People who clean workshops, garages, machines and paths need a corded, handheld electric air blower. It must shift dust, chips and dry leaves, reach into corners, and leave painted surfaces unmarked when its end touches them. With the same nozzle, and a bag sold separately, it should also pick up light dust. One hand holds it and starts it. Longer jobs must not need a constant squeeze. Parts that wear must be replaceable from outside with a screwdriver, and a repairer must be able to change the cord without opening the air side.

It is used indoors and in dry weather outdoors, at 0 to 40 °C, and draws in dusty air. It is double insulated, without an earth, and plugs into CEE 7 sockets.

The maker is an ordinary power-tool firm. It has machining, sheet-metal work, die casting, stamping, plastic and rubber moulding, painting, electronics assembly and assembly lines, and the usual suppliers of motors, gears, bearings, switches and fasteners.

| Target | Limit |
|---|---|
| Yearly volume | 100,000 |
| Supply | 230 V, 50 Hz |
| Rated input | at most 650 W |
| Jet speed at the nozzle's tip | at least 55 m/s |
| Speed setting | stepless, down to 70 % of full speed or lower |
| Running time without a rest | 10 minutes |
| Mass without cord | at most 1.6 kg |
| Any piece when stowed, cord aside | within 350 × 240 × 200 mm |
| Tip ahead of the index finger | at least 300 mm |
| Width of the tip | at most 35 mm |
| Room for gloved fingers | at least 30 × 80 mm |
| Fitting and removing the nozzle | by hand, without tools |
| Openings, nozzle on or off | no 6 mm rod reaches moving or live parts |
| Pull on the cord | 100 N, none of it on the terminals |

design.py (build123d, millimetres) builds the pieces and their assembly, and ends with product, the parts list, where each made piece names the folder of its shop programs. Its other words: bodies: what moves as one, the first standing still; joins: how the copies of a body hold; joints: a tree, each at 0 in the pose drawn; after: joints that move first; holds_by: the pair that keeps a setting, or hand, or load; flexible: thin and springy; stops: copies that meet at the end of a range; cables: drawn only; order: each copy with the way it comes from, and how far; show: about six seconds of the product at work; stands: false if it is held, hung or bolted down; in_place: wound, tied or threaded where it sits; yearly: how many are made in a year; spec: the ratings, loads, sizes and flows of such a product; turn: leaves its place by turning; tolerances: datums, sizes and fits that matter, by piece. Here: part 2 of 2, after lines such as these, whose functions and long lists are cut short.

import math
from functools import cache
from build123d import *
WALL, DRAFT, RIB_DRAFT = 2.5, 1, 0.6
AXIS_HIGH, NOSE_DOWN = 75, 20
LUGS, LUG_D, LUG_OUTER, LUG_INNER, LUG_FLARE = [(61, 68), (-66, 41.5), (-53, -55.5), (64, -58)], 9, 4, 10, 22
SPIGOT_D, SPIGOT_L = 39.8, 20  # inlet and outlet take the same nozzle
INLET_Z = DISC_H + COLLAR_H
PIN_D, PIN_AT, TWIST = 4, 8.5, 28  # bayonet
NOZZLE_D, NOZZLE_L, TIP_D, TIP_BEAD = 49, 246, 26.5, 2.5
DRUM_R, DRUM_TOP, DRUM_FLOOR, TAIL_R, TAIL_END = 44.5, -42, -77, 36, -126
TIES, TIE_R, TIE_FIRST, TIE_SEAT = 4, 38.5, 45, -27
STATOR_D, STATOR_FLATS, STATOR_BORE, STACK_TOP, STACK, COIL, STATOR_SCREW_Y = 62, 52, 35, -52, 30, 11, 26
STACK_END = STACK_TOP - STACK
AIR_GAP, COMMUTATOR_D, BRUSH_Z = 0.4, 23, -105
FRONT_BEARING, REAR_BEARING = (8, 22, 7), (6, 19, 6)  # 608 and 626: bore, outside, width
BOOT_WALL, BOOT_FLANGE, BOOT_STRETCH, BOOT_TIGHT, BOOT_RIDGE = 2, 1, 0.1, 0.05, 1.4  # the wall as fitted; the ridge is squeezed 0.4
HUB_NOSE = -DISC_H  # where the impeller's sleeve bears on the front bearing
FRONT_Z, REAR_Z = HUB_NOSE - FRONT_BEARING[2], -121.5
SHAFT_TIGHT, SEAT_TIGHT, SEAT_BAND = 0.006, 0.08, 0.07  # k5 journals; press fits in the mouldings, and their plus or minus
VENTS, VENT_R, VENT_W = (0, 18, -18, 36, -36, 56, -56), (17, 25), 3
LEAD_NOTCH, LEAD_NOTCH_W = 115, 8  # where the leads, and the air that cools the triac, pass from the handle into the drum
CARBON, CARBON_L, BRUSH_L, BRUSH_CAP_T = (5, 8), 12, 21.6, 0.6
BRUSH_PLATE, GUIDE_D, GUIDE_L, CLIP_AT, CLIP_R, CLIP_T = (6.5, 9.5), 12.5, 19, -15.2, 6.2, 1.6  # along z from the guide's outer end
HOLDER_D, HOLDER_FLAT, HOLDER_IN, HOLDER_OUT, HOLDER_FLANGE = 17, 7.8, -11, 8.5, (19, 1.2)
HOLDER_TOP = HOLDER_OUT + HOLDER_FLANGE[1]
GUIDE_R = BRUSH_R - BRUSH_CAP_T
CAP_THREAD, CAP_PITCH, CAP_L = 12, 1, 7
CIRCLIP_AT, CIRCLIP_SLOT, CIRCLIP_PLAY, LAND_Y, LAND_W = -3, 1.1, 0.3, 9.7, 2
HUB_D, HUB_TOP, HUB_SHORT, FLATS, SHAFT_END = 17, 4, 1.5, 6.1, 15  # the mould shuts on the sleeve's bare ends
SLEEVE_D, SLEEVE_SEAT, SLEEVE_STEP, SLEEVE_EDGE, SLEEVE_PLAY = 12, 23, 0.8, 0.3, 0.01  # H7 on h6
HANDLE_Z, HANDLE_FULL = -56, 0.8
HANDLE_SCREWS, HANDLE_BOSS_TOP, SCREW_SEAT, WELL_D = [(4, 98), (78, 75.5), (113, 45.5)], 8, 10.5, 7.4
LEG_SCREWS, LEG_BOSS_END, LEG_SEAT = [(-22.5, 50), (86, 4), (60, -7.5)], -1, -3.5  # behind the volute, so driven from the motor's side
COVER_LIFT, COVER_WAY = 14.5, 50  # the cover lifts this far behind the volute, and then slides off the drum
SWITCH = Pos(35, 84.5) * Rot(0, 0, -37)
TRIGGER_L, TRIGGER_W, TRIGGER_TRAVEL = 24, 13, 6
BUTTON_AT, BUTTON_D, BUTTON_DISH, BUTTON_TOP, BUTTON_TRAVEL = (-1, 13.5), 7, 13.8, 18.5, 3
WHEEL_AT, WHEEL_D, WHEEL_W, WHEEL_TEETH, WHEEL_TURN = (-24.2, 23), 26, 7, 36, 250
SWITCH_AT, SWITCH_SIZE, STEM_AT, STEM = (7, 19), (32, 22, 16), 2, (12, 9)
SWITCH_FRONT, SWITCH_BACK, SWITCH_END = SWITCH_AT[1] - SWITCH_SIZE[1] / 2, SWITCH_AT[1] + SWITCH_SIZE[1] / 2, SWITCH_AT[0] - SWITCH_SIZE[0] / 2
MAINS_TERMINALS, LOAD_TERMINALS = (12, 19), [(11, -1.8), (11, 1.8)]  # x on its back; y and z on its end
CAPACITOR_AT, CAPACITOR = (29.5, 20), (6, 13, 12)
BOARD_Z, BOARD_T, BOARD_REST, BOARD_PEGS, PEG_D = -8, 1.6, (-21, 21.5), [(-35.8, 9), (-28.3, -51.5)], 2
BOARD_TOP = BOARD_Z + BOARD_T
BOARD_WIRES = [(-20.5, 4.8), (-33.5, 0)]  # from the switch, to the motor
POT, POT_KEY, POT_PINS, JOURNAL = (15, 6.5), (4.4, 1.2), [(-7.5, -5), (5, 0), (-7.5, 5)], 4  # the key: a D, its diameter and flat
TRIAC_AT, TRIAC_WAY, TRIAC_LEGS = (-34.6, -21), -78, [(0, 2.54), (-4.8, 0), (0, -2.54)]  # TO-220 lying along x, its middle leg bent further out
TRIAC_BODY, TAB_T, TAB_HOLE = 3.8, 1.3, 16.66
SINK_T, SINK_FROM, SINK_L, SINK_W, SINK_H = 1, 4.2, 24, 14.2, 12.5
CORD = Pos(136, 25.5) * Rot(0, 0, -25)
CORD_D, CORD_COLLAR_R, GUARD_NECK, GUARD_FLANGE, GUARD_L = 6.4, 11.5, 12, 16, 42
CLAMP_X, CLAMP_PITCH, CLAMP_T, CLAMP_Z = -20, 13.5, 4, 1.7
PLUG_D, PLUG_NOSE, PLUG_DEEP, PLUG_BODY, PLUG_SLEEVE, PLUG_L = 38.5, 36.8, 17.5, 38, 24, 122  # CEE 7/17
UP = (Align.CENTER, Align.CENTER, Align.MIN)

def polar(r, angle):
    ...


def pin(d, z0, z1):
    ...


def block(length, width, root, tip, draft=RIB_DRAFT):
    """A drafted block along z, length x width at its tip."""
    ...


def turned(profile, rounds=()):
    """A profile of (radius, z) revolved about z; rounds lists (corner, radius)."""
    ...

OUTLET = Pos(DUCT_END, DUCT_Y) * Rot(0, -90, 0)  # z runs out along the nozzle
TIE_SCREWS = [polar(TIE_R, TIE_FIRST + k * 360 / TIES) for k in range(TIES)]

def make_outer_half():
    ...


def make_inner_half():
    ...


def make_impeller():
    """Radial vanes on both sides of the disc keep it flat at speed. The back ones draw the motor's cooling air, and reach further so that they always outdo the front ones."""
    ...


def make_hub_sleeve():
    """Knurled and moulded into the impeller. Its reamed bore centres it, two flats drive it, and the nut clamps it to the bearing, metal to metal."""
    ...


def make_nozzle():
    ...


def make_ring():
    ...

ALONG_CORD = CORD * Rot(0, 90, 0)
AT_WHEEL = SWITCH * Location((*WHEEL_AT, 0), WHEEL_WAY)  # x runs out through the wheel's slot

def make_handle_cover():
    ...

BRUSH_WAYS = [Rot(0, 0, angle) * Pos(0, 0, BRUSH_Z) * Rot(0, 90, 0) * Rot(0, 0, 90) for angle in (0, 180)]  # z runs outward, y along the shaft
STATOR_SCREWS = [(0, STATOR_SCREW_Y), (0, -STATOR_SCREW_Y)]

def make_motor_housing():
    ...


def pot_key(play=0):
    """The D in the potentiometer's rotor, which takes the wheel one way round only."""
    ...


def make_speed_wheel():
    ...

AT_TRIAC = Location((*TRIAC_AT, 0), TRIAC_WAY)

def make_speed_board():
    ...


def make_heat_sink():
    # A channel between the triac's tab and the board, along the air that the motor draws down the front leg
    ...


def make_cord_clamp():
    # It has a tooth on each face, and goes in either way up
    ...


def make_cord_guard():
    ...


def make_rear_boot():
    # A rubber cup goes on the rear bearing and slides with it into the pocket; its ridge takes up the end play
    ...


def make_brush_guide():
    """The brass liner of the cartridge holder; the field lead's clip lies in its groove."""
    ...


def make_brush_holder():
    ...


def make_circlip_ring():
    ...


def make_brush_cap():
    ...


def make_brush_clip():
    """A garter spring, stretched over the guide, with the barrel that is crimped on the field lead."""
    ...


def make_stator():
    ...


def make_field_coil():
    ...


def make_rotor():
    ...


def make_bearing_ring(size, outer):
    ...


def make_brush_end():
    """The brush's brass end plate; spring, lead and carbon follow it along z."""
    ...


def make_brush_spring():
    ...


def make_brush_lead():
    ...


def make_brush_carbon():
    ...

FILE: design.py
def make_switch_body():
    side = SWITCH_SIZE[2] / 2
    with BuildPart() as body:
        with Locations(SWITCH_AT):
            Box(*SWITCH_SIZE)
        chamfer(body.edges().filter_by(Axis.Z), 1)
        with Locations((STEM_AT, SWITCH_FRONT)):
            Box(STEM[0] + 0.3, 2 * (TRIGGER_TRAVEL + 3), STEM[1] + 0.3, mode=Mode.SUBTRACT)
        with Locations(BUTTON_AT):
            add(pin(BUTTON_D + 2, side, side + 2))
            add(pin(BUTTON_D + 0.2, side - BUTTON_TRAVEL, side + 2), mode=Mode.SUBTRACT)
        with Locations(*[(x, SWITCH_BACK) for x in MAINS_TERMINALS]):
            Cylinder(1.6, 10, rotation=(90, 0, 0), mode=Mode.SUBTRACT)  # wire holes
            with Locations((0, -3.5, side)):
                Cylinder(2.2, 3, mode=Mode.SUBTRACT)  # wells of the clamping screws
        with Locations(*[(SWITCH_END, y, z) for y, z in LOAD_TERMINALS]):
            Cylinder(1.3, 8, rotation=(0, 90, 0), mode=Mode.SUBTRACT)  # push-in terminals
    return body.part


def make_trigger():
    end, back = TRIGGER_L / 2, SWITCH_FRONT - TRIGGER_TRAVEL
    with BuildPart() as trigger:
        with BuildSketch():
            with BuildLine():
                Polyline((end, -8.5), (end, back), (-end, back), (-end, -13), (-end + 3, -13.5))
                ThreePointArc((-end + 3, -13.5), (-end + 7, -8.8), (0, -8))  # a hook for the finger
                Line((0, -8), (end, -8.5))
            make_face()
        extrude(amount=TRIGGER_W / 2, both=True)
        fillet(trigger.edges().group_by(Axis.Z)[0] + trigger.edges().group_by(Axis.Z)[-1], 1)
        with Locations((STEM_AT, back)):
            Box(STEM[0], TRIGGER_TRAVEL + 3, STEM[1], align=(Align.CENTER, Align.MIN, Align.CENTER))
    return trigger.part


def make_lock_button():
    return Pos(*BUTTON_AT) * turned([(0, SWITCH_SIZE[2] / 2), (BUTTON_D / 2, SWITCH_SIZE[2] / 2), (BUTTON_D / 2, BUTTON_TOP), (0, BUTTON_TOP)], [(2, 1)])


def make_pot_body():
    with BuildPart() as body:
        Cylinder(POT[0] / 2, POT[1], align=UP)
        Hole(3.55)
        with Locations(*POT_PINS):
            Box(0.4, 1, 5.2)
        with Locations(*[(x + 1.4, y, 2.4) for x, y in POT_PINS[::2]]):
            Box(3.2, 1, 0.4)
    return body.part

def make_pot_rotor():
    with BuildPart() as rotor:
        Cylinder(3.5, POT[1], align=UP)
        extrude(pot_key(), amount=POT[1], mode=Mode.SUBTRACT)
    return rotor.part


def make_triac():
    leg = SINK_T + 2.6
    with BuildPart() as triac:
        with Locations((TRIAC_BODY, 0, SINK_T)):
            Box(9, 10, 4.5, align=(Align.MIN, Align.CENTER, Align.MIN))
            Box(15.6, 10, TAB_T, align=(Align.MIN, Align.CENTER, Align.MIN))
        add(Pos(TAB_HOLE, 0, SINK_T) * pin(3.7, 0, TAB_T), mode=Mode.SUBTRACT)
        for x, y in TRIAC_LEGS:
            with Locations((x - 0.25, y, leg + 0.25)):
                Box(0.5, 0.8, leg + BOARD_T + 1.25, align=(Align.MIN, Align.CENTER, Align.MAX))
                Box(TRIAC_BODY - x + 0.25, 0.8, 0.5, align=(Align.MIN, Align.CENTER, Align.MAX))
    return triac.part


def make_capacitor():
    with BuildPart() as capacitor:
        Box(*CAPACITOR)
        fillet(capacitor.edges().filter_by(Axis.Y), 0.6)
    return capacitor.part


def make_screw(d, length):
    head, high = 1.9 * d, 0.83 * d
    with BuildPart() as screw:
        add(turned([(0, -length), (0.1 * d, -length), (d / 2, 0.8 * d - length), (d / 2, 0), (head / 2, 0), (head / 2, high), (0, high)], [(5, 0.5 * d)]))
        with PolarLocations(0, 2, angular_range=180):
            add(block(0.55 * d, 0.16 * d, high + 0.1, 0.3 * high, 8), mode=Mode.SUBTRACT)
    return screw.part


def make_sink_screw():
    with BuildPart() as screw:
        add(turned([(0, -10), (1.5, -10), (1.5, 0), (2.8, 0), (2.8, 2.4), (0, 2.4)], [(4, 1.3)]))
        with PolarLocations(0, 2, angular_range=180):
            add(block(2, 0.5, 2.5, 0.8, 8), mode=Mode.SUBTRACT)
    return screw.part


def make_washer():
    with BuildPart() as washer:
        Cylinder(6, 1.6, align=UP)
        Hole(3.2)
    return washer.part


def make_nut(d, flats, high, collar):
    with BuildPart() as nut:
        with BuildSketch():
            RegularPolygon(flats / 2, 6, major_radius=False)
        extrude(amount=high)
        add(Pos(0, 0, high) * Solid.make_cone(0.47 * flats, 0.4 * flats, collar))  # the locking collar
        Hole(d / 2)
    return nut.part


def make_plug():
    """Its face on z = 0, the cord leaving along z."""
    with BuildPart() as plug:
        with BuildSketch():
            Circle(PLUG_NOSE / 2)
            with GridLocations(PLUG_NOSE, 0, 2, 1):
                Rectangle(5, 5.4, mode=Mode.SUBTRACT)
            with GridLocations(0, 34, 1, 2):
                Rectangle(7.5, 20, mode=Mode.SUBTRACT)
        extrude(amount=PLUG_DEEP)
        add(Pos(0, 10) * pin(5.2, 0, 16), mode=Mode.SUBTRACT)
        add(pin(PLUG_D, PLUG_DEEP, PLUG_DEEP + 4))
        with BuildSketch(Plane.XY.offset(PLUG_DEEP + 4)):
            Circle(PLUG_D / 2)
        with BuildSketch(Plane.XY.offset(PLUG_BODY)):
            RectangleRounded(22, 15, 6)
        loft()
        add([pin(CORD_D + 2, PLUG_BODY, PLUG_BODY + PLUG_SLEEVE), pin(CORD_D, PLUG_BODY, PLUG_L)])
        for k in range(5):
            with Locations((0, 0, PLUG_BODY + (k + 0.5) * PLUG_SLEEVE / 5)):
                Cylinder(CORD_D / 2 + 3 - 0.3 * k, 0.12 * PLUG_SLEEVE)
    return plug.part


def make_plug_pins():
    with BuildPart() as pins:
        with GridLocations(19, 0, 2, 1):
            add(turned([(0, -19), (2.4, -19), (2.4, 0), (0, 0)], [(1, 1.68)]))
    return pins.part


# Where things stand

TOOL = Pos(0, 0, AXIS_HIGH) * Rot(0, -NOSE_DOWN, 0) * Rot(90, 0, 0)
GRIP = TOOL * Pos(0, 0, HANDLE_Z)
CONTROLS = GRIP * SWITCH
WHEEL = CONTROLS * Pos(*WHEEL_AT)
POT_PLACE = GRIP * AT_WHEEL * Pos(0, 0, BOARD_TOP)
TRIAC = CONTROLS * AT_TRIAC * Pos(0, 0, BOARD_TOP)
NOZZLE = TOOL * OUTLET * Rot(0, 0, -TWIST)
HOLDERS = [TOOL * way * Pos(0, 0, GUIDE_R) for way in BRUSH_WAYS]
BRUSHES = [place * Pos(0, 0, BRUSH_CAP_T) * Rot(0, 180, 0) for place in HOLDERS]
CLAMP = GRIP * CORD * Pos(CLAMP_X, 0, CLAMP_Z)
PLUG = Pos(50, 105, PLUG_D / 2) * Rot(0, 90, 0)

if __name__ == "__main__":
    casing_screw, housing_screw, stator_screw, handle_screw = make_screw(3.9, 13), make_screw(3.9, 25), make_screw(3.9, 45), make_screw(3.5, 13)
    coil, holder, guide, cap, clip, circlip = make_field_coil(), make_brush_holder(), make_brush_guide(), make_brush_cap(), make_brush_clip(), make_circlip_ring()
    brush_end, brush_spring, brush_lead, carbon = make_brush_end(), make_brush_spring(), make_brush_lead(), make_brush_carbon()
    assembly = Compound(children=[
        TOOL * make_motor_housing(),  # Motor housing-1
        GRIP * make_handle_cover(),  # Handle cover-1
        TOOL * make_inner_half(),  # Inner volute half-1
        TOOL * make_outer_half(),  # Outer volute half-1
        TOOL * make_impeller(),  # Impeller-1
        TOOL * make_hub_sleeve(),  # Hub sleeve-1
        NOZZLE * make_nozzle(),  # Nozzle-1
        NOZZLE * make_ring(),  # Nozzle ring-1
        TOOL * make_stator(),  # Stator-1
        *[TOOL * Rot(0, 0, angle) * coil for angle in (0, 180)],  # Field coil
        TOOL * make_rotor(),  # Rotor-1
        TOOL * Pos(0, 0, FRONT_Z) * make_bearing_ring(FRONT_BEARING, False),  # Front bearing inner ring-1
        TOOL * Pos(0, 0, FRONT_Z) * make_bearing_ring(FRONT_BEARING, True),  # Front bearing outer ring-1
        TOOL * Pos(0, 0, REAR_Z) * make_bearing_ring(REAR_BEARING, False),  # Rear bearing inner ring-1
        TOOL * Pos(0, 0, REAR_Z) * make_bearing_ring(REAR_BEARING, True),  # Rear bearing outer ring-1
        TOOL * Pos(0, 0, REAR_Z) * make_rear_boot(),  # Rear boot-1
        TOOL * Pos(0, 0, HUB_TOP) * make_washer(),  # Impeller washer-1
        TOOL * Pos(0, 0, HUB_TOP + 1.6) * make_nut(6, 10, 5.2, 1.8),  # Impeller nut-1
        *[place * holder for place in HOLDERS],  # Brush holder
        *[place * guide for place in HOLDERS],  # Brush guide
        *[place * Pos(0, 0, CIRCLIP_AT) * Rot(0, 0, 180) * circlip for place in HOLDERS],  # Holder circlip
        *[place * Pos(0, 0, CLIP_AT) * clip for place in HOLDERS],  # Brush clip
        *[place * Pos(0, 0, BRUSH_CAP_T) * cap for place in HOLDERS],  # Brush cap
        *[place * brush_end for place in BRUSHES],  # Brush end plate
        *[place * brush_spring for place in BRUSHES],  # Brush spring
        *[place * brush_lead for place in BRUSHES],  # Brush lead
        *[place * carbon for place in BRUSHES],  # Brush carbon
        CONTROLS * make_switch_body(),  # Switch body-1
        CONTROLS * make_trigger(),  # Trigger-1
        CONTROLS * make_lock_button(),  # Lock button-1
        CONTROLS * Pos(*CAPACITOR_AT) * make_capacitor(),  # Suppression capacitor-1
        CONTROLS * Pos(0, 0, BOARD_Z) * make_speed_board(),  # Speed board-1
        POT_PLACE * make_pot_body(),  # Potentiometer-1
        WHEEL * Pos(0, 0, BOARD_TOP) * make_pot_rotor(),  # Potentiometer rotor-1
        TRIAC * make_triac(),  # Triac-1
        TRIAC * make_heat_sink(),  # Heat sink-1
        TRIAC * Pos(TAB_HOLE, 0, -BOARD_T) * Rot(180, 0, 0) * make_sink_screw(),  # Heat sink screw-1
        TRIAC * Pos(TAB_HOLE, 0, SINK_T + TAB_T) * make_nut(3, 5.5, 2.4, 1.6),  # Heat sink nut-1
        WHEEL * make_speed_wheel(),  # Speed wheel-1
        GRIP * ALONG_CORD * make_cord_guard(),  # Cord guard-1
        CLAMP * make_cord_clamp(),  # Cord clamp-1
        PLUG * make_plug(),  # Plug-1
        PLUG * make_plug_pins(),  # Plug pins-1
        *[TOOL * Pos(*at, LUG_OUTER) * casing_screw for at in LUGS],  # Casing screw
        *[TOOL * Pos(*at, TIE_SEAT) * housing_screw for at in TIE_SCREWS],  # Housing screw
        *[TOOL * Pos(*at, STACK_TOP) * stator_screw for at in STATOR_SCREWS],  # Stator screw
        *[GRIP * Pos(*at, SCREW_SEAT) * handle_screw for at in HANDLE_SCREWS],  # Handle screw
        *[GRIP * Pos(*at, LEG_SEAT) * Rot(180, 0, 0) * handle_screw for at in LEG_SCREWS],  # Leg screw
        *[CLAMP * Pos(0, side * CLAMP_PITCH / 2, CLAMP_T) * handle_screw for side in (1, -1)],  # Clamp screw
    ])


def at(frame, x=0, y=0, z=0):
    return [round(v, 3) for v in (frame * Pos(x, y, z)).position]


def way(frame, x, y, z):
    return [round(v, 5) for v in ((frame * Pos(x, y, z)).position - frame.position).normalized()]


def stop(frame, point, heading):
    return ["frame", at(frame, *point), way(frame, *heading)]


def lead(colour, *stops):
    return {"d": 2, "finish": f"{colour} plastic", "through": list(stops)}


def copies(name, count=2):
    return [f"{name}-{k + 1}" for k in range(count)]


def close_bore(point, d):
    return {"at": list(point), "d": d, "size": [-SEAT_BAND, SEAT_BAND]}


def past_volute(lift):
    return [[lift * v for v in SHAFT], [130 * v for v in way(TOOL, *polar(1, COVER_WAY), 0)]]


def to_switch(terminal, z):
    """A core's way from the cord's sheath along the grip."""
    return [stop(GRIP * CORD, (CLAMP_X - 10, 0, z), (-1, 0, 0)), stop(GRIP, (101, 58, z), (-1, 4, 0)), stop(CONTROLS, (38, 33, z), (-1, 0, 0)),
            stop(CONTROLS, (terminal + 5, SWITCH_BACK + 5, z), (-1, 0, 0)), stop(CONTROLS, (terminal, SWITCH_BACK - 4, 0), (0, -1, 0))]


def from_switch(terminal):
    y, z = terminal
    return [stop(CONTROLS, (SWITCH_END + 3, y, z), (-1, 0, 0)), stop(CONTROLS, (-14, 8.5, z), (-1, -1, 0))]


def down_leg(side):
    """A lead's way past the front screw, through the heat sink's channel and into the motor's drum."""
    return [stop(CONTROLS, (-26.5, -8, 2 + side * 1.2), (-0.3, -1, 0)), *[stop(TRIAC, (x, side * 2.8, 10.5), (1, 0, 0)) for x in (SINK_FROM, SINK_FROM + 19)],
            stop(CONTROLS, (-19, -54, 4 + side * 1.2), (1, -1, 0)), stop(GRIP, (*polar(DRUM_R - 0.5, LEAD_NOTCH), 2 + side * 1.5), (*polar(-1, LEAD_NOTCH), 0))]


GREY, BLACK = "#8b8b90 plastic", "#2b2b2d plastic"
HOUSING_RESIN = "PA6-GF30 V0"
STATOR = "wound stator of a universal motor 230 V 550 W, 62 x 30, with thermal fuse"  # the fuse lies in the winding
FRONT_BEARING_UNIT = "ball bearing 608-2Z C3, 8 x 22 x 7, greased"  # C3 play, since both its rings are pressed
REAR_BEARING_UNIT = "ball bearing 626-2Z, 6 x 19 x 6, greased"  # both are shielded from the dust in the cooling air
SWITCH_UNIT = "power tool trigger switch, 4 A 250 V, two poles, lock button, 24 mm trigger"
POT_UNIT = "enclosed control potentiometer 15 mm, 500k 10 % linear, 250 V, 0.25 W, 265 deg, 10000 cycles, D rotor"
HOLDER_UNIT = "cartridge brush holder 17 mm for a 5 x 8 carbon, press-in with circlip groove, brass guide with clip groove, M12 x 1"
BRUSH = "motor carbon brush 5 x 8 x 12, with spring and cap"
MAINS_PLUG = "European mains plug CEE 7/17, 10 A, 2 m cord 2 x 0.75 mm2"
SHAFT, PULL, OUT = way(TOOL, 0, 0, 1), way(CONTROLS, 0, 1, 0), way(NOZZLE, 0, 0, 1)
BACK = [-v for v in SHAFT]
SIDES = [way(place, 0, 0, 1) for place in HOLDERS]
BRUSH_PARTS = ("Brush end plate", "Brush spring", "Brush lead", "Brush carbon")
ROTATING = ["Rotor-1", "Front bearing inner ring-1", "Rear bearing inner ring-1", "Hub sleeve-1", "Impeller-1", "Impeller washer-1", "Impeller nut-1"]

product = {
    "name": "Corded handheld air blower, 550 W",
    "yearly": 100000,
    "pieces": {
        "Motor housing": {"folder": "motor_housing", "material": HOUSING_RESIN, "finish": GREY},
        "Handle cover": {"folder": "handle_cover", "material": HOUSING_RESIN, "finish": GREY},
        "Inner volute half": {"folder": "inner_half", "material": HOUSING_RESIN, "finish": GREY},
        "Outer volute half": {"folder": "outer_half", "material": "ABS", "finish": GREY},
        "Impeller": {"folder": "impeller", "material": "PA6-GF30", "finish": BLACK},
        "Hub sleeve": {"folder": "hub_sleeve", "material": "aluminium 6061-T6", "finish": "aluminium"},
        "Nozzle": {"folder": "nozzle", "material": "TPE", "finish": BLACK},
        "Nozzle ring": {"folder": "ring", "material": "PA6", "finish": BLACK},
        "Speed wheel": {"folder": "speed_wheel", "material": "acetal (POM)", "finish": "#c8c8ca plastic"},
        "Speed board": {"folder": "speed_board", "material": "FR4", "finish": "green plastic"},
        "Heat sink": {"folder": "heat_sink", "material": "aluminium 1050-H14", "finish": "aluminium"},
        "Cord guard": {"folder": "cord_guard", "material": "TPE", "finish": "black rubber"},
        "Cord clamp": {"folder": "cord_clamp", "material": HOUSING_RESIN, "finish": GREY},
        "Rear boot": {"folder": "rear_boot", "material": "rubber NBR", "finish": "black rubber"},
        "Brush guide": {"bought": HOLDER_UNIT, "material": "brass", "finish": "brass", "grams": 12.5},
        "Brush holder": {"bought": HOLDER_UNIT, "material": "bakelite", "finish": BLACK, "grams": 3,
                         "threads": [{"male": False, "d": CAP_THREAD, "pitch": CAP_PITCH, "from": [0, 0, 0], "to": [0, 0, HOLDER_TOP]}]},
        "Holder circlip": {"bought": "shaft circlip DIN 471 17 x 1, groove 16.2 x 1.1", "material": "spring steel", "finish": "blackened spring steel", "grams": 0.833},
        "Brush cap": {"bought": "brush holder cap M12 x 1 x 7, slotted, phenolic", "material": "bakelite", "finish": BLACK, "grams": 1,
                      "threads": [{"male": True, "d": CAP_THREAD, "pitch": CAP_PITCH, "from": [0, 0, 0], "to": [0, 0, CAP_L]}]},
        "Brush clip": {"bought": "garter spring clip terminal with crimp barrel, coil 1.6, bore 9 free and 10.8 fitted", "material": "phosphor bronze", "finish": "brass", "grams": 0.4},
        # Stator, coils and rotor are one motor, fed through the brushes; its winding slots are drawn solid and its masses are estimates
        "Stator": {"bought": STATOR, "material": "silicon steel", "finish": "grey steel", "grams": 250},
        "Field coil": {"bought": STATOR, "material": "copper", "finish": "copper", "grams": 45},
        "Rotor": {"bought": "wound rotor of a universal motor 230 V 550 W, 13000 rpm, with shaft and commutator", "material": "steel", "finish": "steel", "grams": 270,
                  "threads": [{"male": True, "d": 6, "pitch": 1, "from": [0, 0, HUB_TOP - 1], "to": [0, 0, SHAFT_END]}]},
        "Front bearing inner ring": {"bought": FRONT_BEARING_UNIT, "material": "steel", "finish": "steel"},
        "Front bearing outer ring": {"bought": FRONT_BEARING_UNIT, "material": "steel", "finish": "steel"},
        "Rear bearing inner ring": {"bought": REAR_BEARING_UNIT, "material": "steel", "finish": "steel"},
        "Rear bearing outer ring": {"bought": REAR_BEARING_UNIT, "material": "steel", "finish": "steel"},
        "Impeller washer": {"bought": "ISO7089 M6"},
        "Impeller nut": {"bought": "ISO7040 M6"},
        "Brush end plate": {"bought": BRUSH, "material": "brass", "finish": "brass", "grams": 0.3},
        "Brush spring": {"bought": BRUSH, "material": "spring steel", "finish": "steel", "grams": 0.18, "flexible": True},
        "Brush lead": {"bought": BRUSH, "material": "copper rope", "finish": "copper", "grams": 0.095},
        "Brush carbon": {"bought": BRUSH, "material": "carbon graphite", "finish": "black", "grams": 0.79},
        "Switch body": {"bought": SWITCH_UNIT, "material": "pa6", "finish": "black plastic", "grams": 14},
        "Trigger": {"bought": SWITCH_UNIT, "material": "pa6", "finish": "#9c9ca0 plastic", "grams": 4},
        "Lock button": {"bought": SWITCH_UNIT, "material": "pa6", "finish": "#9c9ca0 plastic", "grams": 0.6},
        "Suppression capacitor": {"bought": "X2 suppression capacitor 0.1 uF 275 V, 13 x 12 x 6, two leads", "material": "PP", "finish": "yellow plastic", "grams": 1.5},
        "Potentiometer": {"bought": POT_UNIT, "material": "pa6", "finish": "black plastic", "grams": 1.6},
        "Potentiometer rotor": {"bought": POT_UNIT, "material": "pa6", "finish": "white plastic", "grams": 0.2},
        "Triac": {"bought": "triac BTA16-600B, 16 A 600 V, TO-220 insulated", "material": "epoxy", "finish": "black plastic", "grams": 2.3},
        "Heat sink screw": {"bought": "ISO7045 M3x10"},
        "Heat sink nut": {"bought": "ISO10511 M3"},
        "Plug": {"bought": MAINS_PLUG, "material": "pvc", "finish": "black plastic", "grams": 139},
        "Plug pins": {"bought": MAINS_PLUG, "material": "brass, nickel plated", "finish": "nickel", "grams": 5.8},
        "Casing screw": {"bought": "TAPPING 3.9x13"},
        "Housing screw": {"bought": "TAPPING 3.9x25"},
        "Stator screw": {"bought": "TAPPING 3.9x45"},
        "Handle screw": {"bought": "TAPPING 3.5x13"},
        "Leg screw": {"bought": "TAPPING 3.5x13"},
        "Clamp screw": {"bought": "TAPPING 3.5x13"},
    },
    "bodies": {
        "frame": ["Motor housing-1"], "rotor": ROTATING, "trigger": ["Trigger-1"], "button": ["Lock button-1"],
        "wheel": ["Speed wheel-1", "Potentiometer rotor-1"], "nozzle": ["Nozzle ring-1", "Nozzle-1"],
    },
    "joins": [
        ["Front bearing inner ring-1", "Rotor-1", "press"], ["Rear bearing inner ring-1", "Rotor-1", "press"],
        ["Front bearing outer ring-1", "Inner volute half-1", "press"], ["Impeller-1", "Hub sleeve-1", "overmould"],
        *[[holder, "Motor housing-1", "press"] for holder in copies("Brush holder")],
        *[[circlip, holder, "snap"] for circlip, holder in zip(copies("Holder circlip"), copies("Brush holder"))],
        *[[clip, guide, "clamp"] for clip, guide in zip(copies("Brush clip"), copies("Brush guide"))],
        ["Potentiometer-1", "Speed board-1", "solder"], ["Triac-1", "Speed board-1", "solder"], ["Nozzle-1", "Nozzle ring-1", "snap"],
    ],
    "joints": [
        {"name": "spin", "type": "hinge", "on": "frame", "moves": "rotor", "at": at(TOOL), "axis": SHAFT},
        {"name": "trigger", "type": "slide", "on": "frame", "moves": "trigger", "at": at(CONTROLS), "axis": PULL, "range": [0, TRIGGER_TRAVEL]},
        # Springs inside the switch return the trigger and the button; the pressed button holds the trigger in
        {"name": "lock", "type": "slide", "on": "frame", "moves": "button", "at": at(CONTROLS, *BUTTON_AT), "axis": BACK, "range": [0, BUTTON_TRAVEL], "after": {"trigger": TRIGGER_TRAVEL}},
        {"name": "speed", "type": "hinge", "on": "frame", "moves": "wheel", "at": at(WHEEL), "axis": BACK, "range": [0, WHEEL_TURN], "holds_by": ["Potentiometer rotor-1", "Potentiometer-1"]},
        # At the end of its twist the nozzle pulls off, and it fits the inlet too; its bead grips both halves of the spigot
        {"name": "bayonet", "type": "hinge", "on": "frame", "moves": "nozzle", "at": at(NOZZLE), "axis": OUT, "range": [0, TWIST], "holds_by": ["Nozzle-1", "Outer volute half-1"]},
    ],
    "stops": [*[{"joint": "speed", "at": end, "between": ["Speed wheel-1", "Handle cover-1"]} for end in (0, WHEEL_TURN)],
              {"joint": "bayonet", "at": 0, "between": ["Nozzle ring-1", "Outer volute half-1"]}],
    "tolerances": {  # the moulds' cores for these seats are tuned, so that every shot grips
        "Inner volute half": {"features": [close_bore((0, 0, FRONT_Z + 3), FRONT_BEARING[1] - SEAT_TIGHT)]},
        "Motor housing": {"features": [close_bore((0, 0, REAR_Z + 3), REAR_BEARING[1] + 2 * BOOT_WALL),
                                       *[close_bore((side * TAIL_R, 0, BRUSH_Z), HOLDER_D - SEAT_TIGHT) for side in (1, -1)]]},
        # The impeller's mould centres the sleeve by its bore, and shuts on its ends
        "Hub sleeve": {"datums": [[SLEEVE_D / 2 - 1, 0, HUB_NOSE], [0, 0, HUB_NOSE + SLEEVE_SEAT / 2]],
                       "features": [{"at": [0, 0, HUB_NOSE + SLEEVE_SEAT / 2], "d": FRONT_BEARING[0], "size": "H7"}, {"at": [SLEEVE_D / 2, 0, HUB_NOSE + 1], "size": "h7"},
                                    {"at": [SLEEVE_D / 2 - 1, 0, HUB_TOP], "place": 0.02}]},
    },

    "cables": [
        {"d": CORD_D, "finish": "black rubber", "through": [
            stop(PLUG, (0, 0, PLUG_L), (0, 0, 1)), ["frame", [228, 88, 45], [0.5, -0.3, 1]], ["frame", [222, 62, 112], [-0.6, -0.2, 1]],
            stop(GRIP * CORD, (GUARD_L, 0, 0), (-1, 0, 0)), stop(GRIP * CORD, (CLAMP_X - 10, 0, 0), (-1, 0, 0))]},
        lead("brown", *to_switch(MAINS_TERMINALS[0], 1.2)),
        lead("blue", *to_switch(MAINS_TERMINALS[1], -1.2)),
        *[{"d": 1.2, "finish": "yellow plastic", "through": [stop(CONTROLS, (CAPACITOR_AT[0], CAPACITOR_AT[1] + CAPACITOR[1] / 2, z), (0, 1, 0)), stop(CONTROLS, (x + 3, SWITCH_BACK + 2.5, z / 2), (-1, 0, 0)),
                                                             stop(CONTROLS, (x, SWITCH_BACK - 4, 0), (0, -1, 0))]} for x, z in zip(MAINS_TERMINALS, (2, -2))],
        lead("brown", *from_switch(LOAD_TERMINALS[0]), stop(CONTROLS, (*BOARD_WIRES[0], BOARD_TOP), (0, 0, -1))),
        lead("red", stop(CONTROLS, (*BOARD_WIRES[1], BOARD_TOP), (0, 0, 1)), *down_leg(-1), stop(TOOL, (-16, 16, STACK_TOP + 6), (0, -1, 0))),
        lead("blue", *from_switch(LOAD_TERMINALS[1]), *down_leg(1), stop(TOOL, (0, 35, STACK_TOP + 6), (1, 0, 0)), stop(TOOL, (16, 16, STACK_TOP + 6), (0, -1, 0))),
        *[lead("black", stop(TOOL, (side * 18, side * 13, STACK_END - COIL + 1), (0, 0, -1)), stop(place, (CLIP_R + CLIP_T / 2, 4.5, CLIP_AT), (0, -1, 0)))
          for side, place in zip((1, -1), HOLDERS)],
    ],
    "order": [
        {"put": ["Motor housing-1"]},
        *[{"put": [f"Brush holder-{k + 1}", f"Brush guide-{k + 1}"], "from": side, "travel": 40} for k, side in enumerate(SIDES)],
        # Angled pliers take each circlip down the empty cup, and outward over guide and holder
        *[{"put": [f"Holder circlip-{k + 1}"], "path": [[-10 * v for v in side], [1.5 * v for v in SHAFT], [-9 * v for v in side], [95 * v for v in SHAFT]]} for k, side in enumerate(SIDES)],
        {"put": ["Stator-1", *copies("Field coil")], "from": SHAFT, "travel": 70},
        {"put": copies("Stator screw"), "from": SHAFT, "travel": 70},
        # The clips hang on the stator's leads, and are stretched over the guides with a hook, through its empty bore
        {"put": copies("Brush clip"), "in_place": "opened"},
        {"put": ["Switch body-1", "Trigger-1", "Lock button-1"], "from": SHAFT, "travel": 40},
        {"put": ["Suppression capacitor-1"], "from": SHAFT, "travel": 40},
        {"group": "speed control", "steps": [{"put": ["Speed board-1"]}, *[{"put": [name], "from": SHAFT, "travel": 20} for name in ("Heat sink-1", "Triac-1")],
                                             {"put": ["Heat sink screw-1"], "from": BACK, "travel": 15}, {"put": ["Heat sink nut-1"], "from": SHAFT, "travel": 15},
                                             {"put": ["Potentiometer-1", "Potentiometer rotor-1"], "from": SHAFT, "travel": 15},
                                             {"put": ["Speed wheel-1"], "from": SHAFT, "travel": 15}]},
        {"put": ["@speed control"], "from": SHAFT, "travel": 40},
        {"put": ["Cord guard-1"], "from": SHAFT, "travel": 40},
        # The cord is threaded through its guard and all leads are joined before the clamp and cover go on
        {"put": ["Plug-1", "Plug pins-1"], "from": [1, 0, 0], "travel": 40},
        {"put": ["Cord clamp-1"], "from": SHAFT, "travel": 30},
        {"put": copies("Clamp screw"), "from": SHAFT, "travel": 30},
        {"group": "armature", "steps": [{"put": ["Rotor-1"]}, {"put": ["Rear bearing inner ring-1", "Rear bearing outer ring-1"], "from": BACK, "travel": 15},
                                        {"put": ["Rear boot-1"], "from": BACK, "travel": 15}]},
        # The 608 is pressed into its seat by its outer ring; then the shaft is pressed in while a tube through the hub's hole backs the inner ring, so the balls carry neither force
        {"group": "end shield", "steps": [{"put": ["Inner volute half-1"]}, {"put": ["Front bearing inner ring-1", "Front bearing outer ring-1"], "from": BACK, "travel": 20},
                                          {"put": ["@armature"], "from": BACK, "travel": 60}]},
        {"put": ["@end shield"], "from": SHAFT, "travel": 100},
        {"put": copies("Housing screw", TIES), "from": SHAFT, "travel": 60},
        # The impeller is moulded round its sleeve, and is balanced on the sleeve's bore to G6.3 by dimples drilled near the disc's rim; they are left out
        {"group": "fan", "steps": [{"put": ["Hub sleeve-1"]}, {"put": ["Impeller-1"], "from": SHAFT, "travel": 35}]},
        *[{"put": [name], "from": SHAFT, "travel": 45} for name in ("@fan", "Impeller washer-1", "Impeller nut-1")],
        {"put": ["Outer volute half-1"], "from": SHAFT, "travel": 40},
        {"put": copies("Casing screw", len(LUGS)), "from": SHAFT, "travel": 45},
        *[step for k, side in enumerate(SIDES) for step in (
            {"put": [f"{name}-{k + 1}" for name in BRUSH_PARTS], "from": side, "travel": 40}, {"put": [f"Brush cap-{k + 1}"], "from": side, "travel": 20})],
        # The handle is closed last, and opens on the finished tool
        {"put": ["Handle cover-1"], "path": past_volute(COVER_LIFT)},
        {"put": copies("Handle screw", len(HANDLE_SCREWS)), "path": past_volute(24)},
        {"put": copies("Leg screw", len(LEG_SCREWS)), "from": BACK, "travel": 30},
        {"group": "tube", "steps": [{"put": ["Nozzle ring-1"]}, {"put": ["Nozzle-1"], "from": OUT, "travel": 25}]},
        {"put": ["@tube"], "turn": {"at": at(NOZZLE), "axis": OUT, "angle": TWIST}, "from": OUT, "travel": 30},
    ],
    "show": [
        {"move": {"trigger": TRIGGER_TRAVEL}, "seconds": 0.6},
        {"move": {"lock": BUTTON_TRAVEL, "spin": 360}, "seconds": 1, "steady": True},
        {"move": {"speed": WHEEL_TURN, "spin": 1440}, "seconds": 1.6, "steady": True},
        {"move": {"spin": 3600}, "seconds": 1.8, "steady": True},
        {"move": {"lock": 0, "spin": 3900}, "seconds": 0.5, "steady": True},
        {"move": {"trigger": 0, "spin": 3960}, "seconds": 0.5},
    ],
    "stands": False,
    "spec": {
        "volts": 230, "watts": 550, "grams": 1400, "rpm": 13000,  # grams: without the cord
        "flows": [{"of": "air", "bar": 0.04, "in": at(TOOL, 0, 0, INLET_Z + SPIGOT_L / 2), "out": at(NOZZLE, 0, 0, NOZZLE_L - 15), "bore": 4},  # bore: the grille's gaps
                  {"of": "air", "bar": 0.04, "in": at(TOOL, *polar(sum(VENT_R) / 2, VENTS[3]), TAIL_END + 2 * WALL), "out": at(NOZZLE, 0, 0, NOZZLE_L - 15), "bore": 2.5}],  # through the motor
    },
}
